**Kick-off: six-axis desktop robot arm for teaching**

A firm that rents training equipment to colleges needs a six-axis desktop arm for courses in motion control. We plan 100 a year. Students will run the arms into benches and fixtures, and the rental workshop must turn them round between courses. It should be able to exchange any failed joint with ordinary hand tools, from very few kinds of spare. Students must be able to see and trace the wiring.

Targets:
- Payload 0.5 kg at the tool flange, tool included, with the arm stretched out level for as long as a lesson needs.
- Reach at least 440 mm from the shoulder axis to the last axis.
- Every joint at least 200 degrees a second. The base turns through at least 280 degrees in all.
- Return to a taught point within 1 mm at full reach, from any side.
- Complete arm no heavier than 3 kg, as one person carries and mounts it.
- Fixed foot no larger than 130 x 95 mm.
- Supply: the classroom's 24 V, 350 W unit. Control from a laptop by USB.
- The arm should stay where it is when the supply fails.
- The classroom's emergency stop button must plug in and work whatever the control program does, in line with ISO 13850.

It must fit what the customer has. The benches have four M4 threads at 102.5 x 71 mm. The tools have a 30 mm centring spigot and six M2.5 screws on a 24 mm circle.

Use is indoors and dry, at 10 to 30 °C, up to six hours a day.

We have the shop of a small automation builder: machining, sheet metal, welding, printing and assembly. Regular suppliers cover castings, mouldings, gears, composites, extrusions, springs, surface treatment and circuit boards.

# The design

**What the stretched arm asks of the shoulder**

I set 187 mm from shoulder to elbow, 185 mm from elbow to wrist pitch and 121 mm on to the last axis. That gives 493 mm of reach. The payload then asks 0.5 × 9.81 × 0.493 = 2.4 N m of the shoulder. I estimate about 1.75 kg of arm beyond the shoulder, centred 0.32 m out, which adds about 5.5 N m. The shoulder must therefore hold about 7.9 N m for a whole lesson. The second load case is a jam, when a student drives the tool into the bench and a joint pushes with its peak torque.

**One joint, six times**

The payload asks only 0.6 N m of the wrist pitch, so smaller wrist joints would do and would lighten the arm. They would also add kinds of spare. Motors in the base with belts would lighten it more, but a failed elbow would then mean stripping the arm. I use six equal modules, each 53 mm across and 35 mm long, sized for the shoulder.

**Getting 8 N m out of 35 mm**

The motor is a bought frameless outer-rotor kit that gives 0.25 N m at 3 A. One planetary stage of 7.5:1 would give under 2 N m. Two stages, 7.5:1 and 6:1, make 45:1. At an assumed 87 per cent efficiency, 0.25 × 45 × 0.87 = 9.8 N m rated. At the driver's limit of 6.5 A the motor gives 0.53 N m, and the joint's peak is just over 20 N m.

Stacking both stages ahead of the motor would add about 8 mm to every module. The first stage therefore lies in the stator's 30 mm bore.

At 1800 rpm the joint turns at 240 degrees a second. The motor then needs about 15.7 V against its back-EMF and 3.6 V for its resistance at 3 A, out of 24 V.

At peak, each second-stage planet pin carries 20 000 / (3 × 9) = 740 N. Its needle cage is rated at 1270 N static. A crossed-roller ring, 30 x 41 x 5 mm, carries the output alone. With the arm stretched upright, a jam tilts the base joint's ring with the shoulder's 20 N m and about 2 N m more from the 44 mm between them, against 37 N m static. A jam of the base joint close to its own axis is worse: 0.1 m out and 0.4 m above the ring, it gives 20 / 0.1 × 0.4 = 80 N m. The base joint lifts nothing, so the controller limits it to 2 A in every pose. That leaves it 0.25 / 3 × 2 × 45 × 0.87 = 6.5 N m, and the same jam gives 6.5 / 0.1 × 0.4 = 26 N m. With about 0.4 kg m² of stretched arm, the joint still reaches full speed in 0.4 × 4.2 / 6.5 = 0.26 s. Closer in than 0.07 m at that height, or than 6.5 × 0.54 / 37 = 0.095 m with the arm fully upright, a jam can still overload the ring. The controller must therefore lower the limit further when the arm stands over its base.

Suns and planets are hobbed and case-hardened. The ring gears are broached and hardened, then pressed into an aluminium front cover, which also carries the stator and the output bearing.

**Links that pass each other**

With both links in one plane, the forearm would meet the upper arm when folding. I set the upper tube 47 mm to one side of the base axis and bring the forearm back over it. The two 39 mm tubes then pass with 8 mm between their walls. That gap can crush a finger, so a clear screen must enclose the arm's sweep, with a door that cuts the motor supply. At twice the reach it is about 1 m across, so whether the benches have room for it must be checked.

Peak torque bends a 39 x 35 mm tube to about 10 MPa in its plain wall. Holes raise that, but strength does not decide the material. Mass does: two carbon tubes weigh 91 g, and aluminium ones of the same section about 160 g. They are bought cut and drilled. Each end is bonded to a turned sleeve and held by three radial M2.5 screws.

Four equal milled brackets hold modules to tubes and hubs. Three equal link plates with pads start the next link. Feet and pads stand on a 30 mm pilot face, with the surrounding sole 0.15 mm clear, so the screws clamp the face they pass through.

A link plate is held by six M2.5 screws on a 24 mm circle. At 1 N m each gives about 2 kN, so friction holds 6 × 2000 × 0.15 × 0.012 = 21.6 N m. That is little above peak, so a dowel backs them.

**Making 100 arms**

This volume means 600 modules but only 400 brackets and 300 link plates, too few for dies. Structural parts are milled or turned from 6061, then anodised. Inside corners therefore take cutter radii, and in each housing the bearing seat is turned in one chucking with the bore it must match. The output carrier, planet cage, rotor hub and bearing nut are 7075, for their small threads and thin walls. The 34 lead clamps on each arm are printed in PA12 powder, which allows five shapes without tools.

**Leads outside, where students can trace them**

A hollow joint would hide the wiring and cost torque. Both suns would need room for the bore; for one of 8 mm they would be at least 10 mm across. Inside the same rings the stages fall to about 3.3:1 and 4:1, and the joint to about 2.9 N m.

The leads run through the tubes and cross the first five joints outside, in loops at the base and wrist turn and in arches over the pitch axes. At each arch they turn under a clamp on the link plate, so the plugs take no pull. Power is 24 V on XT30 connectors, and control is a CAN bus. Open boards on three link plates share out both. Each module has its driver under the rear cover, with an encoder and a turn counter that needs no supply.

**The foot and the stop**

The bench threads set a 115 x 84 mm base plate. A tower on it holds the base joint, with the controller in an open tray behind. A blower sends air under the joint and the board.

The rocker switch on the tower lies under the arm's sweep, so it cannot be the emergency stop. The classroom button plugs into a socket in series with it. Either makes the controller ramp the joints down. After 0.4 s a separate comparator cuts the motor supply, whatever the program does.

**Assembly and exchange**

Modules are built and closed first. The base joint goes into the tower and the tower onto the base, followed by blower, switch and controller. Each tube link is built aside with its sleeves, plate and bracket, screwed to the flange before it, and given its joint board and the next module. The wrist's yoke goes on with its joint already in it. The leads are plugged in and the zeros stored last.

To exchange a pitch joint, a key reaches the flange screws through six holes in the joint board. With the link off, six M3 screws release the module, which is a light press fit in its bracket. The base joint and the wrist turn take longer: the joint that each carries has to come off first, and then the tower or the yoke. Each module's power lead is soldered to its driver, so a spare needs a lead of the right length, and at the shoulder two. The wrist turn also needs its smaller rear cover, and the last joint a bus terminator.

**Check against the brief**

- Payload held level: torque met by calculation, 7.9 of 9.8 N m. Brakes and other parts still to be added put about 0.2 kg beyond the shoulder, on average 0.37 m out. That adds 0.2 × 9.81 × 0.37 = 0.7 N m and makes 8.6. Holding it for a whole lesson is to be tested, as motor and driver heat up.
- Reach: met, 493 mm against 440.
- Speed: met by rating, 240 degrees a second against 200.
- Base turn: 320 degrees against 280, by its stored limits. The lead loop is to be tested at both ends.
- Return within 1 mm: missed. The encoder sits on the motor side of about 16 arcmin of play, which is about 2.3 mm at full reach from one joint alone. Each module needs a second encoder, on its output, where room is still to be found. How still a joint then rests with no weight on it is to be tested, on the base joint and with the arm upright.
- Mass: about 2.7 kg by estimate, to be weighed. The parts still to be added may take it to the full 3 kg, so this target stays open until they are chosen.
- Foot: met, 115 x 84 mm of the 130 x 95 allowed.
- Supply: met for ordinary moves. At full speed, four joints at rated torque and the base and wrist pitch at their limits of 2 A take about 4 × 58 + 2 × 36 = 304 W before the electronics and the brakes' coils. Peak currents could take more than 350 W, so the controller must cap the total that a program can demand.
- USB, bench and tool fits: met, with a USB-C socket, bench holes at 102.5 x 71 mm, a 30 mm bore and six M2.5 threads on a 24 mm circle, but a tool whose body reaches over the last bracket needs a spigot longer than 2.5 mm. That bracket goes without the three screws that the others have in their faces, as their button heads would ask for 4.2 mm. The buyer has yet to say how long the tools' spigots are.
- Staying put without supply: missed. There is no room for brakes. The drivers short the windings, and the loaded, stretched arm sinks at about 35 degrees a second. Each module must be lengthened for a brake that closes whenever the motor supply is off and holds over 8.6 / 45 = 0.19 N m at the rotor, and the tower and the wrist yoke must grow with it. Together with the hard stops, output encoders and board covers, the brakes must fit the 0.3 kg left.
- Emergency stop: socket and separate timer provided; ISO 13850 to be assessed, which asks at least performance level c of the stop circuit. Until the brakes are in, the stretched arm sinks once the stop has cut the supply.
- Six hours a day at 10 to 30 °C: not shown. The wear life of gears, bushes and looped leads has to be worked out, and the holding test run at 30 °C.
- Exchange of joints: partly missed. It needs a soldering iron or a spare with the right lead already on, and two of the joints take much stripping. Time to be tested. Every module needs the same short tail, with a plug for its lead; at the shoulder, where power runs on, that lead must fork.
- Visible wiring: partly met. Leads show at the joints and boards, but not inside the two tubes and the tower. The price is open boards, which a dropped screw can short, and vented covers that let in dust. Clear covers must go over the boards, as a short can burn someone, and the drivers behind the vents need a protective lacquer. Each hidden lead has a shrink sleeve in a colour of its own on both ends, so that students can match them. Will that satisfy the buyer?

Some weak spots remain for rough use, besides the base joint's jam close to its axis. Travel ends are stored limits, with no hard stops; each joint needs a pair that acts before its leads pull tight. The wrist yoke hangs on two M2.5 screws: a jam at the wrist pitch's full peak could load each to about 2 kN. The controller therefore limits that joint to 2 A as well. Its 6.5 N m is ample for the payload and the hand, about 1.2 N m together, and loads each screw to 2 × 6.5 / 20 = 0.65 kN. A test must confirm the limit. A crash also stops the rotors suddenly, and that shock on the gears comes on top of the peak torque; it has to be worked out from the rotor's inertia and the joint's stiffness, then tested.

Not yet in the model that follows:
- Needed before release: screen, hard stops, brakes in longer modules, taller tower, longer yoke, board covers, lacquer on the drivers, output encoders, plugged tails and the shoulder's forked lead.

design.py (build123d, millimetres) builds the pieces and their assembly, and ends with product, the parts list, where each made piece names the folder of its shop programs. Its other words: bodies: what moves as one, the first standing still; joins: how the copies of a body hold; joints: a tree, each at 0 in the pose drawn; couples: gears, screws, belts and cables; cables: drawn only; order: each copy with the way it comes from, and how far; show: about six seconds of the product at work; stands: false if it is held, hung or bolted down; mounted: what a wall, door or bench holds; yearly: how many are made in a year; spec: the ratings, loads, sizes and flows of such a product; drives: what moves each axis; tools: tool points with their payload; tolerances: datums, sizes and fits that matter, by piece. Part 1 of 3:

FILE: design.py
"""Six-axis desktop arm: two carbon tubes and six equal planetary joint modules on an open base."""

import math
from collections import defaultdict
from typing import NamedTuple

from build123d import *


# ---------------------------------------------------------------- axes
UPPER_ARM, FOREARM = 187, 185  # J2 to J3, J3 to J4
SHOULDER_POSE, ELBOW_POSE, WRIST_POSE = -38.5, 123, -84  # each link against the one before, from straight
TRAVEL = {"base": 160, "shoulder": 90, "elbow": 140, "wrist pitch": 120, "wrist turn": 150, "flange": 170}  # each way
PAYLOAD = 0.5  # kg
SEAT = 29  # from a joint's axis to the face that a tube or hub sits on

# ---------------------------------------------------------------- screws (ISO 261, ISO 273); all in metal get threadlocker
PITCH = {1.6: 0.35, 2: 0.4, 2.5: 0.45, 3: 0.5}
CLEAR = {1.6: 1.8, 2: 2.2, 2.5: 2.7, 3: 3.4}
CAP_HEAD = {1.6: (3, 1.5), 2: (3.8, 1.5), 2.5: (4.5, 2), 3: (5.5, 2.5)}  # ISO 4762: across, key
SUNK_HEAD = {2: (4.48, 1.3), 2.5: (5.6, 1.5), 3: (6.72, 2)}  # ISO 10642: across, key
LEAD = 0.3  # lead-in on seats and spigots
GLUE = 0.04  # gap for retaining compound, on the radius
STAND_OFF = 0.15  # a face stands back so far where the screws must clamp the seat beside it
DRILL_POINT = 0.3  # length of a 118 degree point, in diameters

# ---------------------------------------------------------------- joint module: z runs out of its front face
MODULE_R, MODULE_BACK, SEAM_Z = 26.5, -35, -5.5
MOUNT_R, MOUNT_ANGLE, MOUNT_HOLE = 22.1, 30, 3.6  # six M3 in the front face; their holes open 0.2 into the output bearing's seat, so that no foil is left
MOUNT_RECESS = (6.2, 3)  # their counterbores, across and deep, leave a head more room than the hole leaves its shank
BEARING_RI, BEARING_RO, BEARING_Z = 15, 20.5, (4, -1)  # crossed-roller ring 30 x 41 x 5, which also centres the module in its plate
BEARING_W, COVER_FACE_Z = BEARING_Z[0] - BEARING_Z[1], -STAND_OFF  # the six M3 clamp its outer ring between cover and plate, which don't touch
INNER_SHOULDER_R, OUTER_SHOULDER_R = 16.2, 18.65  # each touches one of its rings
NUT_R, NUT_TOP, NUT_PITCH = 18.5, 8.8, 0.5
RELIEF = 0.3  # a face stands back so far from a bearing's other ring
FLANGE_Z, FLANGE_R, FLANGE_ANGLE = 6.5, 12, 30  # tool face and its six M2.5
DOWEL_D, DOWEL_R, DOWEL_ANGLES = 1.5, 5.5, (60, 83)
CAGE_BOLT_R, CAGE_BOLT_Z = 5.6, 4
WALL_R, SPIGOT_Z = 24.25, -10.2  # housing bore and the front cover's spigot in it
SET_SCREW_Z, SET_SCREW_ANGLE = -7.8, 0
STATOR_RI, STATOR_RO, STACK_Z = 15, 21.2, (-12.7, -21.7)  # 42 x 30 x 9 stack
WINDING_R, END_TURNS, SLOTS, POLES = (16.6, 20.6), 2.2, 18, 20
AIR_GAP, IRON_R, ROTOR_R = 0.3, 22.6, 23.8
WEB_Z, RIM_Z = (-24.3, -25.8), -25.1  # the rotor's spoked web, and the flange that the magnet ring stands on
ROTOR_BEARING_RI, ROTOR_BEARING_RO, ROTOR_BEARING_W, SEALED_BEARING_W = 4, 6, 2.5, 3.5  # MR128, MR128-2RS
ROTOR_SHOULDER_R, ROTOR_LIP_R = 4.5, 5.5
END_PLAY = 0.1  # at the rotor's rear shoulder, so that the housing seats without pinching the bearings
BOSS_END_Z, BULKHEAD_Z = -22.3, (-26.1, -27.7, -29.2)  # the housing's bearing wall: front, web, hub
HUB_END_Z, MAGNET_R, MAGNET_Z = -28.6, 3, (-27.2, -28.2)
DRIVER_R, DRIVER_Z, DRIVER_T = 23.75, -29.7, 1
BRIDGE_X, BRIDGE_CHIP, HEAT_PAD = -9.5, (7, 5, 1), (7, 5, 1.5)  # the pad is squeezed between the motor's bridge and the rear cover
COVER_Z, COVER_SCREW_R, COVER_SCREW_ANGLE, COVER_BOSS_R, COVER_PILOT = -33, 12.6, 60, 3, 0.8
GROOVE_ANGLE, GROOVE_W, GROOVE_DEPTH, GROOVE_START_Z = 315, 6, 1.4, -2  # way of the phase leads
NOTCH_Z = -29
POWER_ANGLE, BUS_ANGLES = 135, (14, 253)
NOTCHES = [(POWER_ANGLE, 10, 18.3), (GROOVE_ANGLE, 10, 17), (BUS_ANGLES[0], 8, 18.5), (194, 8, 23), (BUS_ANGLES[1], 7, 18.5)]  # angle, width, inner radius
VENT_ANGLE, VENT_W, VENT_PITCH, VENT_START = 14, 1, 1.9, -2.1
VENTS = {0: (14, 23.5), 1: (14, 24), 2: (16.5, 23.5), 3: (15.5, 22), 4: (15.5, 22.5), 5: (13, 22.5), 6: (17.5, 21.5), 7: (18.5, 21), 8: (18, 19.5), 9: (7.5, 9.5), 10: (7.5, 10), 11: (8, 14.5), 12: (8, 12.5)}  # column: from, to


# ---------------------------------------------------------------- two planetary stages, 7.5:1 and 6:1, packed with NLGI 2 gear grease
class Stage(NamedTuple):
    """A sun drives three planets round a fixed ring. Sizes: the module, and the ring's tip radius, outside radius, faces and knurled width."""

    sun: int
    planet: int
    m: float
    ring_tip_r: float
    ring_r: float
    ring_z: tuple
    knurl: float  # on the ring's front end; it keeps the ring from turning when the cover is hot

    @property
    def ring(self):
        return self.sun + 2 * self.planet

    @property
    def ratio(self):
        return 1 + self.ring / self.sun

    @property
    def orbit(self):
        return self.m * (self.sun + self.planet) / 2


FIRST = Stage(12, 33, 0.3, 11.45, 13.25, (-13.4, -17.3), 1.5)
SECOND = Stage(12, 24, 0.5, 14.55, 17.25, (-2.3, -9.1), 2.5)
RATIO = FIRST.ratio * SECOND.ratio
GEAR_SHIFT, BACKLASH, PRESSURE_ANGLE = 0.35, 0.01, 20
RING_BACKLASH = 0.015  # the rings close in as they are pressed home; with bushes and needles, a joint has 16 arcmin of play
PRESS, RING_PRESS = 0.01, 0.015  # on the radius; the thin bearings get half of PRESS
SHORT_PIN, LONG_PIN, PIN_PRESS = (3, 6), (4, 14), 0.02  # m6 pins: across, long; their seats are reamed so much smaller
CAGE_PIN_PLAY, PIN_POSITION = 0.04, 0.015  # the cage slips over the long pins; their holes lie in a zone so wide, in carrier and cage alike
BUSH_D, BUSH_W, BUSH_Z, BUSH_PROUD, BUSH_PLAY = 5, 4, -17.2, 0.2, 0.015  # the bushes' ends take the thrust; they are sized after pressing
NEEDLE_D, NEEDLE_W, NEEDLE_Z, NEEDLE_PLAY = 7, 7, -9.1, 0.01  # K 4 x 7 x 7, running on the pin and in the planet's ground bore
NEEDLE_BORE = NEEDLE_D + NEEDLE_PLAY  # H6; as the pin is m6, the needles get their play from the bore
CARRIER_Z, CAGE_FLOOR_Z, CAGE_Z, CAGE_R = -2, -9.2, -10.9, 12.8
FIRST_CARRIER_Z, FIRST_CARRIER_R = (-11.1, -13.1), 10
SECOND_SUN_Z, INPUT_SUN_Z, SHANK_D, SHANK_END_Z = (-2.2, -13.1), (-13.3, -18.8), 3, -26.8

# ---------------------------------------------------------------- joint bracket, in its module's frame
PLATE_T, FOOT_Z, FOOT_R = 9, -14, 19.5
RAIL_Y, RAIL_END_Z, FLOOR_Y, CHANNEL_X = -19.5, -24.5, -26.8, 15.7
EAR_ANGLE, EAR_R, EAR_W, EAR_T = 12, 28.6, 12.4, 2
ARC_SPAN, ARC_Z, ARC_SEAT_R = 36, 2.7, 29
FACET, BRACKET_EDGE = 5.5, 0.6
KEEPERS = [(21.2, 0), (-12, -21.5), (12, -25.5)]  # three more screws in the plate's face; the last bracket goes without, to clear wide tools
ANCHOR_X, ANCHOR_Z, RAIL_CLAMP_Y = 15.3, 3, -25.3
PILOT_R, PILOT_H, PILOT_PLAY = 15, 1.7, 0.02  # a foot or pad stands on its pilot's face, through which its screws pass
RECESS_H, SOLE = PILOT_H, SEAT - STAND_OFF
CABLE_BORE_R, CABLE_SLOT_W = 8, 6

# ---------------------------------------------------------------- link plate and pad, in the output's frame
LINK_Z, TUBE_Z = (11, 17), 33
LINK_HALF, LINK_R, LINK_BOTTOM, LINK_WAIST = 24.2, 26.3, -23, 18
PAD_BOTTOM, PAD_DISC, PAD_REBATE, PAD_INNER_R, PAD_THROAT = 19.3, 3, 1, 16, 11.3
PAD_SCREW_X, PAD_SCREW_Y, LINK_FACET = 14.5, 24, 4.5
SCOOP_Y, SCOOP_R, PAD_EDGE = 3, 35, 0.5
INDEX_R, INDEX_PROUD, INDEX_T = 2.5, 1, 1.5  # a rounded nub on one edge of the plate
FLANGE_SEAT_Z, LINK_POCKET = 12, 2
SIDE_CLAMP_X, TOP_CLAMP_Y, EDGE_CLAMP_Z = 21.7, 22.6, 14
BOARD_HALF, BOARD_SCREW, BOARD_T, KEY_HOLE_R = 19, 16, 1.6, 2.4
JOINT_XT30 = [(-16.2, 0, 90), (16.2, 0, 90), (0, 5.6, 0), (0, -5.6, 0)]  # x, y, angle
JOINT_CAN = [(-16.2, 8.7, 90), (16.2, -8.7, 90), (-6.6, 12.6, 0), (6.6, -12.6, 0)]
JOINT_CAPS = [(-5.3, 0, 0), (5.3, 0, 0), (7.7, 13.7, 90), (-7.7, -13.7, 90)]

# ---------------------------------------------------------------- tubes, hubs, wrist
TUBE_R, TUBE_BORE_R, BOND_GAP = 19.5, 17.5, 0.1
SLEEVE_L, SLEEVE_FLOOR, SLEEVE_BORE_R = 22, 7.5, 15.9
TUBE_SCREW_Z, TIE_D, TIE_Z, TIE_ANGLE = 3.5, 4, 29, 14
EXIT_D, EXIT_Z = 12, 31  # in the back of each tube; an XT30 plug passes it
GROMMET_D, GROMMET_BEAD_D, GROMMET_BORE, GROMMET_LIP, GROMMET_SLIT = 15, 13, 5, 1, 0.3
HUB_R, HUB_TOP = 17.5, 16.5
SEAT_H, ARM_Z, ARM_X, POST_Y, POST_REBATE, POST_R = 11, 6.3, 29, 10, 1, 28
J5_Z, J5_TURN, POST_SCREW = 46.5, -30, (25.7, 16.2)
YOKE_CLAMP_X, YOKE_CLAMP_Z = 26, -10  # on the back of the rear post

# ---------------------------------------------------------------- base and tower, about the J1 axis
BASE_X, BASE_Y, BASE_T, BASE_CORNER = (-83.5, 31.5), 42, 5.5, 3.5
BENCH_X, BENCH_Y = (-77, 25.5), 35.5
WALL_X, WALL_Y, WALL_TOP, WALL_STEP, FAN_SILL = (-69.5, 17), 29.6, 23.5, 22, 11
LEDGE_X, LEDGE_Y, LEDGE_Z = (-63, -33), 38.5, 17
LOUVRE_X, LOUVRE_PITCH, LOUVRE_W, LOUVRE_TOP, LOUVRE_LENGTHS, LOUVRE_TILT = -63, 10, 4.2, 16.7, (5.5, 9.2, 9.2, 9.2), 14
SIDE_HOLES_X = (-60, 8)
DUCT_X, DUCT_Y = (-14, 3), 40
MAIN_X, MAIN_Y, MAIN_Z = (-83, -30), 29, 15.9  # the controller board
POSTS = [(-79.5, 25.5), (-79.5, -25.5), (-34, -20), (-34, 20)]  # the last is a rest without a screw
MAIN_XT30 = {"supply": (-50, -21, 90), "arm": (-56.5, 17, 90), "J1": (-50.2, 17, 90)}
MAIN_SOCKETS = {"arm bus": (-62.5, 15, 90), "J1 bus": (-43.5, 13.5, 90), "debug": (-80.3, -7, 90), "serial": (-80.3, -15.5, 90), "outside stop": (-71, -25.5, 0), "host bus": (-61, -25.5, 0), "blower": (-42, -25.5, 0),
                "stop switch": (-42, -6, 90), "tool bus": (-75.2, -13.5, 90)}
USB_AT, CHOKE_AT = (-79.6, 3.5), (-63, 4)
TOWER_X, TOWER_Y, TOWER_TOP, TOWER_LID, TOWER_BORE_R = (-29, 29.5), 29.5, 53.5, 4, 27.2
MOUTH_Y, MOUTH_FLARE, MOUTH_ROUND, TOWER_CUT, TOWER_BEVEL_Y, TOWER_EDGE = 21, (-24, 27), 5.2, 10.5, -12, 1.5
FAN_BEVEL_X, TOWER_BEVEL = (15, 19), 3.5  # a short bevel on the lid's edge, beside the blower's hood
TOWER_BOLTS = [(x, s * y) for x, y in ((-19.5, 25.3), (23.5, 23.5)) for s in (1, -1)]
J1_Z, J1_TURN = TOWER_TOP - PLATE_T, -90
TOP_CLAMP_R = 29.5
BACK_CLAMP = (2, 47)  # x and z on the tower's back
FAN_X, FAN_SIZE, FAN_T, FAN_PITCH, FAN_EYE, FAN_EYE_R, FAN_EAR = -5.5, 40, 10, 35, (-4, -0.7), 13.2, 6
FAN_Z = FAN_SILL + FAN_SIZE / 2
CHEEK_X = FAN_X - FAN_SIZE / 2
SWITCH_X, SWITCH_TOP, SWITCH_BOX_END, SWITCH_SCREWS = -20.3, 37.5, -3, [(-7, 16), (-7, 31)]
SWITCH_WAY, SWITCH_WAY_D, SWITCH_TAGS = (-22, 16), 5.5, (0, 4.5)  # its leads pass through the tower's wall
CLAMP_PITCH, LONG_CLAMP_PITCH, CLAMP_W, CLAMP_H = 16, 20, 5, 4
CLAMP_GAP, CORD_GAP, REAR_GAP = 2.4, 1.7, 1.3  # they squeeze a power lead with its bus lead on top, the supply's cord, and a thin power lead
LOW_SEAT = 3  # under the heads of the clamps on a link plate's edge and on the tower's lid, which pass each other
BIGHT_R, BIGHT_Z = 6.3, 20.5  # the leads that cross a joint turn round this centre under the edge clamp

UP, DOWN, FRONT, BACK = (0, 0, 1), (0, 0, -1), (0, -1, 0), (0, 1, 0)
ON, UNDER = (Align.CENTER, Align.CENTER, Align.MIN), (Align.CENTER, Align.CENTER, Align.MAX)


# ================================================================ helpers
class Holes(NamedTuple):
    """Equal holes. places: (mouth, way in). d is the thread's size if tapped; depth is that of the drill's full diameter."""

    places: list
    d: float
    depth: float
    through: bool = False
    thread: float = 0  # tapped length
    sink: float = 0  # 90 degree countersink, across
    recess: tuple = ()  # counterbore: across, depth
    reamed: bool = False

    @property
    def core(self):
        """The drill that starts them."""
        return self.d - PITCH[self.d] if self.thread else round(self.d - 0.2, 1) if self.reamed else self.d


def tapped(places, d, length, through=False):
    return Holes(places, d, length if through else length + 2 * PITCH[d], through, length)


def polar(r, angle):
    return r * math.cos(math.radians(angle)), r * math.sin(math.radians(angle))


def spread(count, start=0):
    return [start + 360 / count * k for k in range(count)]


def axial(points, z, way=DOWN):
    return [((x, y, z), way) for x, y in points]


def bolt_circle(r, count, start, z, way=DOWN):
    return axial([polar(r, a) for a in spread(count, start)], z, way)


def radial(r, angles, z):
    return [((*polar(r, a), z), (*polar(-1, a), 0)) for a in angles]


def mouth(at, way):
    """The place of a hole or screw: its z points out of the work."""
    return Plane(at, z_dir=-Vector(way)).location


def outline(points, plane=Plane.XY):
    """A closed outline; a third number rounds that corner."""
    with BuildSketch(plane) as sketch:
        area = sum(a[0] * b[1] - b[0] * a[1] for a, b in zip(points, points[1:] + points[:1]))
        Polygon(*[p[:2] for p in (points if area > 0 else points[::-1])], align=None)
        for x, y, *r in points:
            if r:
                fillet(sketch.vertices().sort_by_distance((x, y, 0))[0], r[0])
    return sketch.sketch


def turn(profile):
    """Revolves a half section (r, z) about z."""
    revolve(outline(profile, Plane.XZ), Axis.Z)


def block(x, y, z, mode=Mode.ADD):
    """A box between two values on each axis."""
    with Locations((min(x), min(y), min(z))):
        Box(*(abs(b - a) for a, b in (x, y, z)), align=Align.MIN, mode=mode)


def drill(*rows):
    for h in rows:
        r = (h.d if h.through else h.core) / 2
        side = [(h.d / 2, 0.3)]
        if h.sink:
            side = [(h.sink / 2, 0.3), (h.sink / 2, 0), (h.d / 2, (h.d - h.sink) / 2)]
        if h.recess:
            side = [(h.recess[0] / 2, 0.3), (h.recess[0] / 2, -h.recess[1]), (h.d / 2, -h.recess[1])]
        if r < h.d / 2:
            side += [(h.d / 2, -(sized := h.thread or h.depth - 0.5)), (r, -sized)]
        with BuildPart(mode=Mode.PRIVATE) as cutter:
            turn([(0, 0.3), *side, (r, -h.depth), (0, -h.depth - (0 if h.through else 2 * r * DRILL_POINT))])
        with Locations(*[mouth(*p) for p in h.places]):
            add(cutter.part, mode=Mode.SUBTRACT)


def flank(m, teeth, shift, thicker, radii):
    """Half a tooth's angle at each radius of an involute gear."""
    pressure = math.radians(PRESSURE_ANGLE)
    involute = lambda a: math.tan(a) - a
    base = m * teeth / 2 * math.cos(pressure)
    half = (math.pi / 2 + 2 * shift * math.tan(pressure) + thicker / m) / teeth + involute(pressure)
    return [(r, math.degrees(half - involute(math.acos(min(base / r, 1))))) for r in radii]


def tooth_points(m, teeth, shift, thicker, root, tip):
    """Each tooth as points up one flank and down the other; the first tooth stands on +x."""
    start = max(root, m * teeth / 2 * math.cos(math.radians(PRESSURE_ANGLE)))
    side = flank(m, teeth, shift, thicker, [root, *(start + (tip - start) * f for f in (0.12, 0.35, 0.67, 1))])
    return [[polar(r, a - half) for r, half in side] + [polar(r, a + half) for r, half in side[::-1]] for a in spread(teeth)]


def tip_r(m, teeth, shift):
    return m * (teeth / 2 + shift + 1)


def gear_face(m, teeth, shift, z):
    tip = tip_r(m, teeth, shift)
    rows = tooth_points(m, teeth, shift, -BACKLASH, tip - 2.25 * m, tip)
    with BuildSketch(Plane.XY.offset(z)) as sketch:
        with BuildLine():
            for tooth, following in zip(rows, rows[1:] + rows[:1]):
                Spline(tooth[:5])
                Line(tooth[4], tooth[5])
                Spline(tooth[5:])
                Line(tooth[-1], following[0])
        make_face()
    return sketch.sketch


# ================================================================ joint module
ROTOR_SEAT_Z, ROTOR_SEAT_R = BOSS_END_Z + SEALED_BEARING_W, ROTOR_BEARING_RO - PRESS / 2
BEARING_SEAT_R, JOURNAL_R = BEARING_RO - PRESS / 2, BEARING_RI + PRESS / 2
COVER_RIM = [(MODULE_R - LEAD, COVER_FACE_Z), (MODULE_R, COVER_FACE_Z - LEAD), (MODULE_R, SEAM_Z + LEAD), (MODULE_R - LEAD, SEAM_Z)]
STACK_SHOULDER_R, LEAD_SLOT_R = 16.2, 18.2
RING_LEDGE_R, PLANET_RELIEF_Z = 15.6, SECOND.ring_z[1] - RELIEF  # inside the ring gear's ledge, the floor stands back from the wide planets
COVER_BOSS = [(STATOR_RI - GLUE - LEAD, BOSS_END_Z), (STATOR_RI - GLUE, BOSS_END_Z + LEAD), (STATOR_RI - GLUE, STACK_Z[0]), (STACK_SHOULDER_R, STACK_Z[0]), (STACK_SHOULDER_R, SPIGOT_Z),
              (WALL_R - PILOT_PLAY - LEAD, SPIGOT_Z), (WALL_R - PILOT_PLAY, SPIGOT_Z + LEAD), (WALL_R - PILOT_PLAY, SEAM_Z)]
COVER_GEAR_BORE = [(BEARING_SEAT_R + LEAD, COVER_FACE_Z), (BEARING_SEAT_R, COVER_FACE_Z - LEAD), (BEARING_SEAT_R, BEARING_Z[1]), (OUTER_SHOULDER_R, BEARING_Z[1]), (OUTER_SHOULDER_R, BEARING_Z[1] - RELIEF),
                   (SECOND.ring_r + LEAD, BEARING_Z[1] - RELIEF), (SECOND.ring_r, BEARING_Z[1] - RELIEF - LEAD), (SECOND.ring_r, SECOND.ring_z[1]), (RING_LEDGE_R, SECOND.ring_z[1]), (RING_LEDGE_R, PLANET_RELIEF_Z),
                   (FIRST.ring_r + LEAD, PLANET_RELIEF_Z), (FIRST.ring_r + LEAD, FIRST.ring_z[0] + 2 * LEAD), (FIRST.ring_r, FIRST.ring_z[0] + LEAD), (FIRST.ring_r, FIRST.ring_z[1]), (ROTOR_LIP_R, FIRST.ring_z[1])]
COVER_ROTOR_BORE = [(ROTOR_SEAT_R + LEAD, BOSS_END_Z), (ROTOR_SEAT_R, BOSS_END_Z + LEAD), (ROTOR_SEAT_R, ROTOR_SEAT_Z), (ROTOR_LIP_R, ROTOR_SEAT_Z)]
COVER_MOUNTS = tapped(bolt_circle(MOUNT_R, 6, MOUNT_ANGLE, COVER_FACE_Z), 3, 6.8)._replace(recess=(MOUNT_HOLE, COVER_FACE_Z - BEARING_Z[1]))
COVER_DIMPLES = Holes(radial(WALL_R, spread(3, SET_SCREW_ANGLE), SET_SCREW_Z), 2.05, 0.6)  # the set screws' tips seat in their cones


def make_front_cover():
    """Carries the output bearing, both ring gears, the sealed rotor bearing that shuts their grease in and, on its boss, the stator."""
    with BuildPart() as part:
        turn(COVER_RIM + COVER_BOSS[::-1] + COVER_ROTOR_BORE + COVER_GEAR_BORE[::-1])
        slot = [(-GROOVE_W / 2, GROOVE_START_Z, 1.6), (GROOVE_W / 2, GROOVE_START_Z, 1.6), (GROOVE_W / 2, SPIGOT_Z), (-GROOVE_W / 2, SPIGOT_Z)]
        extrude(outline(slot, Plane.YZ.rotated((0, 0, GROOVE_ANGLE)).offset(LEAD_SLOT_R)), MODULE_R, dir=polar(1, GROOVE_ANGLE), mode=Mode.SUBTRACT)
        drill(COVER_MOUNTS, COVER_DIMPLES)
    return part.part


REAR_SEAT_Z = BULKHEAD_Z[0] - ROTOR_BEARING_W
HOUSING_OUTSIDE = [(MODULE_R - LEAD, SEAM_Z), (MODULE_R, SEAM_Z - LEAD), (MODULE_R, COVER_Z)]
HOUSING_BORE = [(WALL_R + LEAD, SEAM_Z), (WALL_R, SEAM_Z - LEAD), (WALL_R, BULKHEAD_Z[0]), (ROTOR_SEAT_R + LEAD, BULKHEAD_Z[0]), (ROTOR_SEAT_R, BULKHEAD_Z[0] - LEAD),
                (ROTOR_SEAT_R, REAR_SEAT_Z), (ROTOR_LIP_R, REAR_SEAT_Z), (ROTOR_LIP_R, BULKHEAD_Z[2])]
COVER_SCREWS = [polar(COVER_SCREW_R, a) for a in spread(2, COVER_SCREW_ANGLE)]
HOUSING_POSTS = tapped(axial(COVER_SCREWS, DRIVER_Z, UP), 2, BULKHEAD_Z[0] - DRIVER_Z, True)
HOUSING_SET_SCREWS = tapped(radial(MODULE_R, spread(3, SET_SCREW_ANGLE), SET_SCREW_Z), 2, MODULE_R - WALL_R + 0.2, True)


def notch_faces(z):
    with BuildSketch(Plane.XY.offset(z)) as sketch:
        for angle, width, inner in NOTCHES:
            with Locations(Rot(0, 0, angle) * Pos(inner + 6, 0)):
                RectangleRounded(12, width, 1.05)  # corner radius
    return sketch.sketch


def make_housing():
    """A tube with a spoked wall that holds the rear rotor bearing; the driver board lies behind the wall."""
    with BuildPart() as part:
        turn(HOUSING_OUTSIDE + [(WALL_R, COVER_Z), (WALL_R, BULKHEAD_Z[1]), (7.5, BULKHEAD_Z[1]), (7.5, BULKHEAD_Z[2])] + HOUSING_BORE[::-1])
        with BuildSketch(Plane.XY.offset(BULKHEAD_Z[1])):
            with Locations(*COVER_SCREWS):
                Circle(2.2)  # posts under the driver board
        extrude(amount=DRIVER_Z - BULKHEAD_Z[1])
        with BuildSketch(Plane.XY.offset(BULKHEAD_Z[0])):
            with PolarLocations(16, 6, COVER_SCREW_ANGLE + 30):
                Circle(4.2)  # windows between the spokes
        extrude(amount=BULKHEAD_Z[1] - BULKHEAD_Z[0], mode=Mode.SUBTRACT)
        with BuildSketch(Plane.XY.offset(NOTCH_Z)):
            for angle, width, _ in NOTCHES:
                with Locations(Rot(0, 0, angle) * Pos(MODULE_R - 1, 0)):
                    Rectangle(6, width)
        extrude(amount=COVER_Z - NOTCH_Z, mode=Mode.SUBTRACT)
        with Locations(Rot(0, 0, GROOVE_ANGLE)):
            block((MODULE_R - GROOVE_DEPTH, MODULE_R + 1), (-GROOVE_W / 2, GROOVE_W / 2), (SEAM_Z, COVER_Z), Mode.SUBTRACT)
        drill(HOUSING_POSTS, HOUSING_SET_SCREWS)
    return part.part


DRIVER_BACK_Z = DRIVER_Z - DRIVER_T
REAR_SCREW_HOLES = Holes(axial(COVER_SCREWS, MODULE_BACK, UP), CLEAR[2], DRIVER_BACK_Z - MODULE_BACK, True, recess=(4.2, 2.5))
REAR_CLAMP_HOLES = tapped(bolt_circle(CLAMP_PITCH / 2, 4, 0, MODULE_BACK, UP), 2, COVER_Z - MODULE_BACK, True)


def vent_lines():
    """Ends of the rear cover's vent slots."""
    turned = lambda x, y: tuple(Vector(x, y).rotate(Axis.Z, VENT_ANGLE))[:2]
    return [(turned(VENT_START + VENT_PITCH * k, a), turned(VENT_START + VENT_PITCH * k, b)) for k, (a, b) in VENTS.items()]


def cover_disc(r):
    """A notched disc whose two bosses press the driver board onto its posts."""
    with Locations((0, 0, MODULE_BACK)):
        Cylinder(r, COVER_Z - MODULE_BACK, align=ON)
        with Locations(*COVER_SCREWS):
            Cylinder(COVER_BOSS_R, DRIVER_BACK_Z - MODULE_BACK, align=ON)
    extrude(notch_faces(MODULE_BACK), COVER_Z - MODULE_BACK, mode=Mode.SUBTRACT)
    drill(REAR_SCREW_HOLES)


def make_rear_cover():
    with BuildPart() as part:
        cover_disc(MODULE_R)
        with BuildSketch(Plane.XY.offset(COVER_Z)):
            for start, span in ((27, 11), (150, 32), (207, 35), (264, 36), (330, 32)):
                with BuildLine(mode=Mode.PRIVATE):
                    arc = CenterArc((0, 0), WALL_R - 0.65, start, span)
                SlotArc(arc, 1.2)  # pilot in the housing's bore
        extrude(amount=COVER_PILOT)
        with BuildSketch(Plane.XY.offset(MODULE_BACK)):
            for a, b in vent_lines():
                SlotCenterPoint((Vector(a) + Vector(b)) / 2, b, VENT_W)
        extrude(amount=COVER_Z - MODULE_BACK, mode=Mode.SUBTRACT)
        drill(REAR_CLAMP_HOLES)
    return part.part


def make_wrist_cover():
    """J5's rear cover is as wide as the wrist seat under it; the open ring round it is its vent."""
    with BuildPart() as part:
        cover_disc(FOOT_R)
    return part.part


def ring_gaps(stage):
    """The outline of a ring gear's inner teeth; the first gap lies on +x."""
    gaps = tooth_points(stage.m, stage.ring, -GEAR_SHIFT, RING_BACKLASH, stage.ring_tip_r, stage.m * (stage.ring / 2 - GEAR_SHIFT + 1.25))
    return [gap[i] for gap in gaps for i in (0, 2, 3, 4, 5, 6, 7, 9)]


def ring_gear(stage):  # its knurl is drawn plain
    (front, back), r = stage.ring_z, stage.ring_r + RING_PRESS
    with BuildPart() as part:
        turn([(0, back), (r - LEAD, back), (r, back + 2 * LEAD), (r, front), (0, front)])
        extrude(outline(ring_gaps(stage), Plane.XY.offset(back)), front - back, mode=Mode.SUBTRACT)
    return part.part


def make_first_ring_gear():
    return ring_gear(FIRST)


def make_ring_gear():
    return ring_gear(SECOND)


def make_input_sun():
    with BuildPart() as part:
        extrude(gear_face(FIRST.m, FIRST.sun, GEAR_SHIFT, INPUT_SUN_Z[1]), INPUT_SUN_Z[0] - INPUT_SUN_Z[1], dir=UP)
        r = SHANK_D / 2 + PRESS
        turn([(0, SHANK_END_Z), (r - LEAD, SHANK_END_Z), (r, SHANK_END_Z + LEAD), (r, INPUT_SUN_Z[1]), (0, INPUT_SUN_Z[1])])
    return part.part


def make_second_sun():  # its teeth are also its spline in the first carrier
    with BuildPart() as part:
        extrude(gear_face(SECOND.m, SECOND.sun, GEAR_SHIFT, SECOND_SUN_Z[1]), SECOND_SUN_Z[0] - SECOND_SUN_Z[1], dir=UP)
    return part.part


NARROW_FACES, WIDE_FACES = (BUSH_PROUD, BUSH_W - BUSH_PROUD), (0, NEEDLE_W)


def planet(stage, faces, bore):
    with BuildPart() as part:
        extrude(gear_face(stage.m, stage.planet, -GEAR_SHIFT, faces[0]), faces[1] - faces[0], dir=UP)
        Hole(bore / 2)
    return part.part


def make_narrow_planet():
    return planet(FIRST, NARROW_FACES, BUSH_D)


def make_wide_planet():
    return planet(SECOND, WIDE_FACES, NEEDLE_BORE)


SUN_TIP_R = tip_r(SECOND.m, SECOND.sun, GEAR_SHIFT)
SPLINE_OUTLINE = [p for tooth in tooth_points(SECOND.m, SECOND.sun, GEAR_SHIFT, 2 * BACKLASH, SUN_TIP_R - 2.1 * SECOND.m, SUN_TIP_R + 0.03) for p in tooth]
FIRST_PIN_HOLES = Holes(bolt_circle(FIRST.orbit, 3, 0, FIRST_CARRIER_Z[0]), SHORT_PIN[0] - PIN_PRESS, FIRST_CARRIER_Z[0] - FIRST_CARRIER_Z[1], True, reamed=True)


def make_first_carrier():
    with BuildPart() as part:
        with Locations((0, 0, FIRST_CARRIER_Z[1])):
            Cylinder(FIRST_CARRIER_R, FIRST_PIN_HOLES.depth, align=ON)
        extrude(outline(SPLINE_OUTLINE, Plane.XY.offset(FIRST_CARRIER_Z[1])), FIRST_PIN_HOLES.depth, mode=Mode.SUBTRACT)
        drill(FIRST_PIN_HOLES)
    return part.part


PLANET_ANGLE = 60
CARRIER_OUTSIDE = [(JOURNAL_R - LEAD, FLANGE_Z), (JOURNAL_R, FLANGE_Z - LEAD), (JOURNAL_R, BEARING_Z[1]), (INNER_SHOULDER_R, BEARING_Z[1]), (INNER_SHOULDER_R, CARRIER_Z)]
CARRIER_THREAD_Z, NUT_THREAD_Z = (FLANGE_Z, BEARING_Z[0] - NUT_PITCH), (FLANGE_Z - 0.1, BEARING_Z[0] + RELIEF)
FLANGE_HOLES = tapped(bolt_circle(FLANGE_R, 6, FLANGE_ANGLE, FLANGE_Z), 2.5, 6)
FLANGE_CENTRE = Holes(axial([(0, 0)], FLANGE_Z), 5.5, 6)
FLANGE_DOWELS = Holes([p for a in DOWEL_ANGLES for p in bolt_circle(DOWEL_R, 3, a, FLANGE_Z)], DOWEL_D, 3)
CAGE_BOLT_HOLES = Holes(bolt_circle(CAGE_BOLT_R, 3, 0, FLANGE_Z), CLEAR[1.6], FLANGE_Z - CARRIER_Z, True, recess=(3.4, FLANGE_Z - CAGE_BOLT_Z))
CARRIER_PIN_HOLES = Holes(bolt_circle(SECOND.orbit, 3, PLANET_ANGLE, CARRIER_Z, UP), LONG_PIN[0] - PIN_PRESS, CAGE_Z + LONG_PIN[1] - CARRIER_Z + 1, reamed=True)


def make_output_carrier():
    """The front half of the second carrier; its face is the tool flange."""
    with BuildPart() as part:
        turn([(0, FLANGE_Z), *CARRIER_OUTSIDE, (0, CARRIER_Z)])
        drill(FLANGE_HOLES, FLANGE_CENTRE, FLANGE_DOWELS, CAGE_BOLT_HOLES, CARRIER_PIN_HOLES)
    return part.part


NUT_EDGE = 0.2
NUT_OUTSIDE = [(NUT_R - NUT_EDGE, NUT_TOP), (NUT_R, NUT_TOP - NUT_EDGE), (NUT_R, BEARING_Z[0] + RELIEF)]
NUT_LAND = [(INNER_SHOULDER_R, BEARING_Z[0]), (INNER_SHOULDER_R, BEARING_Z[0] + RELIEF)]
NUT_FRONT, NUT_BACK = [(BEARING_RI + LEAD, NUT_TOP), (BEARING_RI, NUT_TOP - LEAD)], [(BEARING_RI + LEAD, BEARING_Z[0]), (BEARING_RI, BEARING_Z[0] + LEAD)]
NUT_KEY_HOLES = Holes(radial(NUT_R, spread(3), (NUT_TOP + BEARING_Z[0] + RELIEF) / 2), 2, 1.5)  # for a pin spanner


def make_bearing_nut():
    """Clamps the output bearing on the carrier; its plain end centres a tool's spigot, and its rim is a gap seal in the plate."""
    with BuildPart() as part:
        turn(NUT_OUTSIDE + NUT_LAND[::-1] + NUT_BACK + NUT_FRONT[::-1])
        drill(NUT_KEY_HOLES)
    return part.part


CAGE_BORE_R = 3.9
CAGE_THREADS = tapped(bolt_circle(CAGE_BOLT_R, 3, 0, CARRIER_Z), 1.6, 4.6)
CAGE_PIN_HOLES = Holes(bolt_circle(SECOND.orbit, 3, PLANET_ANGLE, CAGE_FLOOR_Z), LONG_PIN[0] + CAGE_PIN_PLAY, CAGE_FLOOR_Z - CAGE_Z, True, reamed=True)


def make_planet_cage():  # the rear half of the second carrier
    with BuildPart() as part:
        turn([(CAGE_BORE_R, CARRIER_Z), (CAGE_R, CARRIER_Z), (CAGE_R, CAGE_Z), (CAGE_BORE_R, CAGE_Z)])
        with BuildSketch(Plane.XY.offset(CARRIER_Z)):
            with PolarLocations(SECOND.orbit, 3, PLANET_ANGLE):
                Circle(tip_r(SECOND.m, SECOND.planet, -GEAR_SHIFT) + 0.2)
        extrude(amount=CAGE_FLOOR_Z - CARRIER_Z, mode=Mode.SUBTRACT)
        drill(CAGE_THREADS, CAGE_PIN_HOLES)
    return part.part


HUB_FRONT = [(ROTOR_BEARING_RI - LEAD, ROTOR_SEAT_Z), (ROTOR_BEARING_RI, ROTOR_SEAT_Z - LEAD), (ROTOR_BEARING_RI, BOSS_END_Z),
             (IRON_R - GLUE - LEAD, BOSS_END_Z), (IRON_R - GLUE, BOSS_END_Z - LEAD), (IRON_R - GLUE, RIM_Z), (ROTOR_R, RIM_Z), (ROTOR_R, WEB_Z[1])]
HUB_REAR = [(ROTOR_BEARING_RI - LEAD, HUB_END_Z), (ROTOR_BEARING_RI, HUB_END_Z + LEAD), (ROTOR_BEARING_RI, BULKHEAD_Z[0] + END_PLAY), (ROTOR_SHOULDER_R, BULKHEAD_Z[0] + END_PLAY), (ROTOR_SHOULDER_R, WEB_Z[1])]
MAGNET_SEAT_D = 6.1
MAGNET_SEAT = [(MAGNET_SEAT_D / 2, HUB_END_Z), (MAGNET_SEAT_D / 2, MAGNET_Z[0]), (SHANK_D / 2, MAGNET_Z[0])]


def make_rotor_hub():  # the sun's shank swells its journals to a light press
    with BuildPart() as part:
        turn([(SHANK_D / 2, ROTOR_SEAT_Z), *HUB_FRONT, *HUB_REAR[::-1], *MAGNET_SEAT])
        with BuildSketch(Plane.XY.offset(BOSS_END_Z)):  # room for the windings' ends
            Circle(STATOR_RO)
            Circle(ROTOR_SHOULDER_R, mode=Mode.SUBTRACT)
        extrude(amount=WEB_Z[0] - BOSS_END_Z, mode=Mode.SUBTRACT)
        window = outline([(8, 2.3, 2.1), (8, -2.3, 2.1), (18.5, -8.2, 2.1), (20.5, 0, 12), (18.5, 8.2, 2.1)])
        with BuildSketch(Plane.XY.offset(WEB_Z[0])):
            with PolarLocations(0, 6):
                add(window)
        extrude(amount=WEB_Z[1] - WEB_Z[0], mode=Mode.SUBTRACT)
    return part.part


def make_stator():
    with BuildPart() as part:
        turn([(STATOR_RI, STACK_Z[0]), (STATOR_RO, STACK_Z[0]), (STATOR_RO, STACK_Z[1]), (STATOR_RI, STACK_Z[1])])
        with Locations((0, 0, sum(STACK_Z) / 2)):
            with PolarLocations(sum(WINDING_R) / 2 - 0.1, SLOTS):
                Box(WINDING_R[1] - WINDING_R[0] - 0.2, 5.2, STACK_Z[0] - STACK_Z[1] + 2 * END_TURNS)
    return part.part


def make_magnet_ring():
    with BuildPart() as part:
        turn([(IRON_R, STACK_Z[0] + 0.5), (ROTOR_R, STACK_Z[0] + 0.5), (ROTOR_R, RIM_Z), (IRON_R, RIM_Z)])
        with Locations((0, 0, sum(STACK_Z) / 2)):
            with PolarLocations(STATOR_RO + AIR_GAP + 0.6, POLES):
                Box(1.2, 5.6, STACK_Z[0] - STACK_Z[1])
    return part.part


DRIVER = Pos(0, 0, DRIVER_Z) * Rot(0, 0, POWER_ANGLE) * Rot(180, 0, 0)  # its top faces the rear cover, its x the power notch
DRIVER_SCREWS = [polar(COVER_SCREW_R, POWER_ANGLE - a) for a in spread(2, COVER_SCREW_ANGLE)]
MOTOR_HEADER = (*polar(19.9, POWER_ANGLE - GROOVE_ANGLE), POWER_ANGLE - GROOVE_ANGLE)
BUS_HEADERS = [(*polar(21, POWER_ANGLE - a), POWER_ANGLE - a) for a in BUS_ANGLES]
LEAD_HOLE, LEAD_HOLE_X, LEAD_PITCH = 1.9, 20.8, 3.4  # each takes a core of the power lead, or two where it runs on


def make_driver_board():
    with BuildPart() as part:
        Cylinder(DRIVER_R, DRIVER_T, align=ON)
        with Locations(*DRIVER_SCREWS):
            Hole(CLEAR[2] / 2)
        with Locations((LEAD_HOLE_X, LEAD_PITCH / 2), (LEAD_HOLE_X, -LEAD_PITCH / 2)):
            Hole(LEAD_HOLE / 2)
    return part.part


# ================================================================ brackets
BEARING_SEAT_Z = BEARING_Z[0]


def bearing_plate(z):
    """The output bearing's seat and the bore round its nut, in a plate whose underside lies at z over a module."""
    seat = [(BEARING_SEAT_R + LEAD, 0), (BEARING_SEAT_R, LEAD), (BEARING_SEAT_R, BEARING_SEAT_Z), (OUTER_SHOULDER_R, BEARING_SEAT_Z)]
    revolve(outline([(r, z + h) for r, h in ((0, 0), *seat, (OUTER_SHOULDER_R, PLATE_T), (0, PLATE_T))], Plane.XZ), Axis.Z, mode=Mode.SUBTRACT)


def mount_holes(z, start):
    return Holes(bolt_circle(MOUNT_R, 6, start, z + PLATE_T), MOUNT_HOLE, PLATE_T, True, recess=MOUNT_RECESS)


def facet(corner, legs, ways):
    """Cuts a corner off at 45 degrees. ways: along the two edges of the face that the cutter comes from, then down the third."""
    tips = [Vector(corner) + Vector(w) * length for w, length in zip(ways, (legs, legs, legs / math.sqrt(2)))]
    add(Solid.extrude(Face(Wire.make_polygon([p + (p - sum(tips, Vector()) / 3) * 0.2 for p in tips])), (Vector(corner) - sum(tips, Vector()) / 3) * 2), mode=Mode.SUBTRACT)


SEAT_SCREWS = [polar(FLANGE_R, a) for a in spread(6)]  # a foot or pad onto its hub or sleeve
EARS = (EAR_ANGLE, 180 - EAR_ANGLE)
BRACKET_FACETS = [((s * FOOT_R, -SOLE, PLATE_T), FACET, ((-s, 0, 0), DOWN, BACK)) for s in (1, -1)]
BRACKET_MOUNTS = mount_holes(0, MOUNT_ANGLE)
BRACKET_KEEPERS = tapped(axial(KEEPERS, PLATE_T), 3, 4.8)
BRACKET_ANCHORS = tapped([((s * ANCHOR_X, -SOLE, ANCHOR_Z), BACK) for s in (1, -1)], 2.5, 5)
FOOT_HOLES = Holes([((x, FLOOR_Y, FOOT_Z + z), FRONT) for x, z in SEAT_SCREWS], CLEAR[2.5], SEAT + FLOOR_Y + PILOT_H, True, sink=SUNK_HEAD[2.5][0])
RAIL_HOLES = tapped([((s * FOOT_R, RAIL_CLAMP_Y, FOOT_Z + t * CLAMP_PITCH / 2), (-s, 0, 0)) for s in (1, -1) for t in (1, -1)], 2, FOOT_R - CHANNEL_X + 0.3, True)
ARC_BLIND_HOLES = tapped(radial(MODULE_R, (EARS[0] - ARC_SPAN / 2, EARS[1] + ARC_SPAN / 2), ARC_Z), 2, 3.7)
ARC_OPEN_HOLES = tapped(radial(MODULE_R, (EARS[0] + ARC_SPAN / 2, EARS[1] - ARC_SPAN / 2), ARC_Z), 2, 3.2, True)  # these end in two of the mounting holes
PILOT = [(0, -STAND_OFF), (PILOT_R - PILOT_PLAY, -STAND_OFF), (PILOT_R - PILOT_PLAY, PILOT_H - LEAD), (PILOT_R - PILOT_PLAY - LEAD, PILOT_H), (0, PILOT_H)]


def make_joint_bracket():
    """A ring plate for the module's front, on a foot that is screwed to a hub or tube sleeve."""
    with BuildPart() as part:
        with BuildSketch() as plate:
            Circle(MODULE_R)
            with Locations((0, -SOLE)):
                Rectangle(2 * FOOT_R, SOLE, align=(Align.CENTER, Align.MIN))
            fillet(plate.vertices().filter_by(lambda v: abs(abs(v.X) - FOOT_R) < 0.01 and v.Y > 1 - SOLE), 10)
        extrude(amount=PLATE_T)
        with BuildSketch(Plane.XY.offset(PLATE_T)):
            for angle in EARS:
                with Locations(Rot(0, 0, angle) * Pos(EAR_R - 2.5, 0)):
                    Rectangle(5, EAR_W)
        extrude(amount=-EAR_T)
        chamfer(part.faces().sort_by(Axis.Z)[-1].edges(), BRACKET_EDGE)
        with BuildSketch(Plane.XZ.offset(SOLE)):
            with Locations((0, RAIL_END_Z / 2)):
                Rectangle(2 * FOOT_R, -RAIL_END_Z)
            with BuildLine():
                tangent = polar(FOOT_R, -57)
                Polyline((-tangent[0], FOOT_Z + tangent[1]), (-FOOT_R, RAIL_END_Z), (FOOT_R, RAIL_END_Z), (tangent[0], FOOT_Z + tangent[1]))
                ThreePointArc((tangent[0], FOOT_Z + tangent[1]), (0, FOOT_Z - FOOT_R), (-tangent[0], FOOT_Z + tangent[1]))
            make_face()
        extrude(amount=SOLE + RAIL_Y, dir=BACK)
        Cylinder(MODULE_R + 0.5, -MODULE_BACK, align=UNDER, mode=Mode.SUBTRACT)
        channel = [(CHANNEL_X, -0.5, 6.2), (-CHANNEL_X, -0.5, 6.2), (-CHANNEL_X, MODULE_BACK), (CHANNEL_X, MODULE_BACK)]
        extrude(outline(channel, Plane.XZ.offset(-FLOOR_Y)), RAIL_Y - FLOOR_Y, dir=BACK, mode=Mode.SUBTRACT)
        revolve(outline(PILOT, Plane((0, -SEAT, FOOT_Z), (1, 0, 0), DOWN)), Axis((0, 0, FOOT_Z), BACK))
        with BuildSketch(Plane.XZ.offset(SEAT + PILOT_H)):
            with Locations((0, FOOT_Z)):
                Circle(CABLE_BORE_R)
                Rectangle(CABLE_SLOT_W, 2 * FOOT_R, align=(Align.CENTER, Align.MAX))
        extrude(amount=-5, mode=Mode.SUBTRACT)
        for corner in BRACKET_FACETS:
            facet(*corner)
        bearing_plate(0)
        drill(BRACKET_MOUNTS, BRACKET_KEEPERS, BRACKET_ANCHORS, FOOT_HOLES, RAIL_HOLES, ARC_BLIND_HOLES, ARC_OPEN_HOLES)
    return part.part


SPIGOT = [(BEARING_RI - PILOT_PLAY - LEAD, FLANGE_Z), (BEARING_RI - PILOT_PLAY, FLANGE_Z + LEAD), (BEARING_RI - PILOT_PLAY, PLATE_T), (INNER_SHOULDER_R, PLATE_T)]  # into the bearing nut
SPIGOT_DOWEL = Holes(axial([polar(DOWEL_R, DOWEL_ANGLES[0])], FLANGE_Z, UP), DOWEL_D, 3.2)
HUB_OUTSIDE = SPIGOT + [(INNER_SHOULDER_R, PLATE_T + 0.5), (HUB_R, PLATE_T + 0.5), (HUB_R, HUB_TOP)]
HUB_BORE_R = 3.5
HUB_HOLES = Holes(bolt_circle(FLANGE_R, 6, FLANGE_ANGLE, FLANGE_Z, UP), CLEAR[2.5], HUB_TOP - RECESS_H - FLANGE_Z, True)
HUB_SIDE_HOLES = Holes(radial(HUB_R, spread(6), HUB_TOP - TUBE_SCREW_Z - 0.2), 2.05, 3)


def recess(z, way):
    """The bore that takes a foot's or pad's pilot, from a face at z."""
    return [(PILOT_R + LEAD, z), (PILOT_R, z + way * LEAD), (PILOT_R, z + way * RECESS_H)]


def make_output_hub():
    with BuildPart() as part:
        turn([(HUB_BORE_R, FLANGE_Z), *HUB_OUTSIDE, *recess(HUB_TOP, -1), (HUB_BORE_R, HUB_TOP - RECESS_H)])
        drill(HUB_HOLES, HUB_SIDE_HOLES, SPIGOT_DOWEL)
    return part.part


BOARD_SCREWS = [(s * BOARD_SCREW, t * BOARD_SCREW) for s in (1, -1) for t in (1, -1)]
PAD_Z = LINK_Z[1] - PAD_REBATE
LINK_FACETS = [((s * FOOT_R, SEAT, LINK_Z[0]), LINK_FACET, ((-s, 0, 0), FRONT, UP)) for s in (1, -1)]
LINK_FLANGE_HOLES = Holes(bolt_circle(FLANGE_R, 6, FLANGE_ANGLE, LINK_Z[1] - LINK_POCKET), CLEAR[2.5], LINK_Z[1] - LINK_POCKET - FLANGE_Z, True, recess=(5, LINK_Z[1] - LINK_POCKET - FLANGE_SEAT_Z))
LINK_FACE_HOLES = tapped(axial(BOARD_SCREWS + [(s * SIDE_CLAMP_X, t * CLAMP_PITCH / 2) for s in (1, -1) for t in (1, -1)], LINK_Z[1]), 2, LINK_Z[1] - LINK_Z[0], True)
LINK_TOP_HOLES = tapped(axial([(s * CLAMP_PITCH / 2, TOP_CLAMP_Y) for s in (1, -1)], PAD_Z), 2, PAD_Z - LINK_Z[0], True)
LINK_EDGE_HOLES = tapped([((s * CLAMP_PITCH / 2, LINK_BOTTOM, EDGE_CLAMP_Z), BACK) for s in (1, -1)], 2, 4.5)
LINK_PAD_HOLES = Holes(axial([(s * PAD_SCREW_X, PAD_SCREW_Y) for s in (1, -1)], LINK_Z[0], UP), CLEAR[3], PAD_Z - LINK_Z[0], True, sink=SUNK_HEAD[3][0])

def make_link_plate():
    """Bolts to a module's flange, and carries the link pad and a joint board."""
    with BuildPart() as part:
        with BuildSketch(Plane.XY.offset(LINK_Z[0])) as plate:
            Circle(LINK_R)
            with Locations((0, LINK_BOTTOM)):
                Rectangle(2 * LINK_HALF, SEAT - LINK_BOTTOM, align=(Align.CENTER, Align.MIN), mode=Mode.INTERSECT)
            Rectangle(2 * FOOT_R, SEAT, align=(Align.CENTER, Align.MIN))
            fillet(plate.vertices().filter_by(lambda v: abs(abs(v.X) - FOOT_R) < 0.01 and abs(v.Y - LINK_WAIST) < 1), 6)
        extrude(amount=LINK_Z[1] - LINK_Z[0])
        with Locations((INDEX_R - INDEX_PROUD - LINK_HALF, 0, LINK_Z[0])):
            Cylinder(INDEX_R, INDEX_T, align=ON)
        turn([(0, FLANGE_Z), *SPIGOT, (INNER_SHOULDER_R, LINK_Z[0]), (0, LINK_Z[0])])
        block((-LINK_R, LINK_R), (PAD_BOTTOM, SEAT), (PAD_Z, LINK_Z[1]), Mode.SUBTRACT)
        with BuildSketch(Plane.XY.offset(LINK_Z[1])):  # room for the board's pins
            RectangleRounded(2 * BOARD_HALF, 25, 3.2)
            RectangleRounded(25, 2 * BOARD_HALF - 2, 3.2)
        extrude(amount=-LINK_POCKET, mode=Mode.SUBTRACT)
        for corner in LINK_FACETS:
            facet(*corner)
        drill(LINK_FLANGE_HOLES, LINK_FACE_HOLES, LINK_TOP_HOLES, LINK_EDGE_HOLES, LINK_PAD_HOLES, SPIGOT_DOWEL)
    return part.part


PAD_BACK, SKIRT_Z = TUBE_Z - PAD_Z, PAD_BOTTOM - SEAT
PAD_HOLES = Holes(axial(SEAT_SCREWS, -PAD_DISC, UP), CLEAR[2.5], PAD_DISC + PILOT_H, True, sink=SUNK_HEAD[2.5][0])
PAD_THREADS = tapped([((s * PAD_SCREW_X, PAD_BACK, PAD_SCREW_Y - SEAT), FRONT) for s in (1, -1)], 3, 5.8)


def make_link_pad():
    """The round seat of a tube or of the wrist, with a scooped skirt; z runs along the link, y toward the link plate."""
    with BuildPart() as part:
        with BuildSketch(Plane.XY.offset(-STAND_OFF)):
            Circle(FOOT_R)
            Rectangle(2 * FOOT_R, FOOT_R, align=(Align.CENTER, Align.MIN))
            with Locations((0, PAD_BACK)):
                Rectangle(2 * FOOT_R, FOOT_R, align=(Align.CENTER, Align.MIN), mode=Mode.SUBTRACT)
        extrude(amount=SKIRT_Z + STAND_OFF)
        chamfer(part.faces().sort_by(Axis.Z)[-1].edges(), PAD_EDGE)
        with BuildSketch(Plane.XY.offset(-PAD_DISC)):
            Circle(PAD_INNER_R)
            Rectangle(2 * PAD_THROAT, PAD_BACK, align=(Align.CENTER, Align.MIN))
        extrude(amount=SKIRT_Z, mode=Mode.SUBTRACT)
        with BuildSketch(Plane.YZ):
            with Locations((SCOOP_Y, SKIRT_Z)):
                Rectangle(SCOOP_R, -SKIRT_Z, align=(Align.MAX, Align.MIN))
            with Locations((SCOOP_Y, SKIRT_Z + SCOOP_R)):
                Circle(SCOOP_R, mode=Mode.SUBTRACT)
        extrude(amount=FOOT_R + 1, both=True, mode=Mode.SUBTRACT)
        turn(PILOT)
        Hole(CABLE_BORE_R)
        drill(PAD_HOLES, PAD_THREADS)
    return part.part


SLEEVE_R = TUBE_BORE_R - BOND_GAP
SLEEVE_OUTSIDE = [(SLEEVE_R - 1, SLEEVE_L), (SLEEVE_R, SLEEVE_L - 1), (SLEEVE_R, 0)]
SLEEVE_BORE = [(SLEEVE_BORE_R, SLEEVE_L), (SLEEVE_BORE_R, SLEEVE_FLOOR), (CABLE_BORE_R + 0.5, SLEEVE_FLOOR), (CABLE_BORE_R, SLEEVE_FLOOR - 0.5), (CABLE_BORE_R, RECESS_H)]
SLEEVE_THREADS = tapped(axial(SEAT_SCREWS, RECESS_H, UP), 2.5, SLEEVE_FLOOR - RECESS_H, True)
SLEEVE_SIDE_THREADS = tapped(radial(SLEEVE_R, spread(3, 90), TUBE_SCREW_Z), 2.5, 4.5)


def make_tube_sleeve():
    with BuildPart() as part:
        turn(SLEEVE_OUTSIDE + recess(0, 1) + SLEEVE_BORE[::-1])
        drill(SLEEVE_THREADS, SLEEVE_SIDE_THREADS)
    return part.part


def carbon_tube(link, ties=()):
    length = link - 2 * SEAT
    with BuildPart() as part:
        turn([(TUBE_BORE_R, 0), (TUBE_R, 0), (TUBE_R, length), (TUBE_BORE_R, length)])
        drill(Holes([p for z in (TUBE_SCREW_Z, length - TUBE_SCREW_Z) for p in radial(TUBE_R, spread(3, 90), z)], CLEAR[2.5], 3, True))
        drill(Holes(radial(TUBE_R, [90], length - EXIT_Z), EXIT_D, 4, True), *[Holes(radial(TUBE_R, [a], length - TIE_Z), TIE_D, 3, True) for a in ties])
    return part.part


def make_upper_tube():
    return carbon_tube(UPPER_ARM)


def make_forearm_tube():
    return carbon_tube(FOREARM, (TIE_ANGLE, -TIE_ANGLE))


def make_grommet():  # as it sits in a tube's wall: flange outside, bead inside; slit, to go round leads that have their plugs on
    with BuildPart() as part:
        for d, ri, ro in ((GROMMET_D, TUBE_R, TUBE_R + GROMMET_LIP), (EXIT_D, TUBE_BORE_R, TUBE_R), (GROMMET_BEAD_D, TUBE_BORE_R - GROMMET_LIP, TUBE_BORE_R)):
            with BuildPart():
                turn([(ri, -d), (ro, -d), (ro, d), (ri, d)])
                with BuildSketch(Plane.XZ):
                    Circle(d / 2)
                    Circle(GROMMET_BORE / 2, mode=Mode.SUBTRACT)
                extrude(amount=2 * TUBE_R, dir=BACK, mode=Mode.INTERSECT)
        block((-GROMMET_SLIT / 2, GROMMET_SLIT / 2), (0, 2 * TUBE_R), (0, -GROMMET_D), Mode.SUBTRACT)
    return part.part


POST_SCREWS = [(POST_SCREW[0], s * POST_SCREW[1]) for s in (1, -1)]
POST_Z, SEAT_EDGE = SEAT_H - POST_REBATE, 0.5
SEAT_THREADS = tapped(axial(SEAT_SCREWS, SEAT_H), 2.5, SEAT_H - RECESS_H, True)
SEAT_POST_HOLES = Holes(axial(POST_SCREWS, ARM_Z, UP), CLEAR[2.5], POST_Z - ARM_Z, True, sink=SUNK_HEAD[2.5][0])


def make_wrist_seat():
    """Sits on the J4 pad; its arm carries the yoke's posts."""
    with BuildPart() as part:
        turn([(CABLE_BORE_R, RECESS_H), *recess(0, 1)[::-1], (FOOT_R - SEAT_EDGE, 0), (FOOT_R, SEAT_EDGE), (FOOT_R, SEAT_H), (CABLE_BORE_R, SEAT_H)])
        with BuildSketch(Plane.XY.offset(ARM_Z)):
            Rectangle(ARM_X, 2 * FOOT_R, align=(Align.MIN, Align.CENTER))
            Circle(CABLE_BORE_R, mode=Mode.SUBTRACT)
        extrude(amount=SEAT_H - ARM_Z)
        with BuildSketch(Plane.XY.offset(POST_Z)):
            Rectangle(ARM_X, 2 * FOOT_R, align=(Align.MIN, Align.CENTER))
            Circle(POST_R - 0.05, mode=Mode.SUBTRACT)
        extrude(amount=POST_REBATE, mode=Mode.SUBTRACT)
        drill(SEAT_THREADS, SEAT_POST_HOLES)
    return part.part


YOKE_MOUNTS = mount_holes(0, MOUNT_ANGLE + J5_TURN)
YOKE_THREADS = tapped(axial(POST_SCREWS, POST_Z - J5_Z, UP), 2.5, 7.2)
YOKE_CLAMP_THREADS = tapped([((YOKE_CLAMP_X, FOOT_R, YOKE_CLAMP_Z + s * CLAMP_PITCH / 2), FRONT) for s in (1, -1)], 2, 4.6)
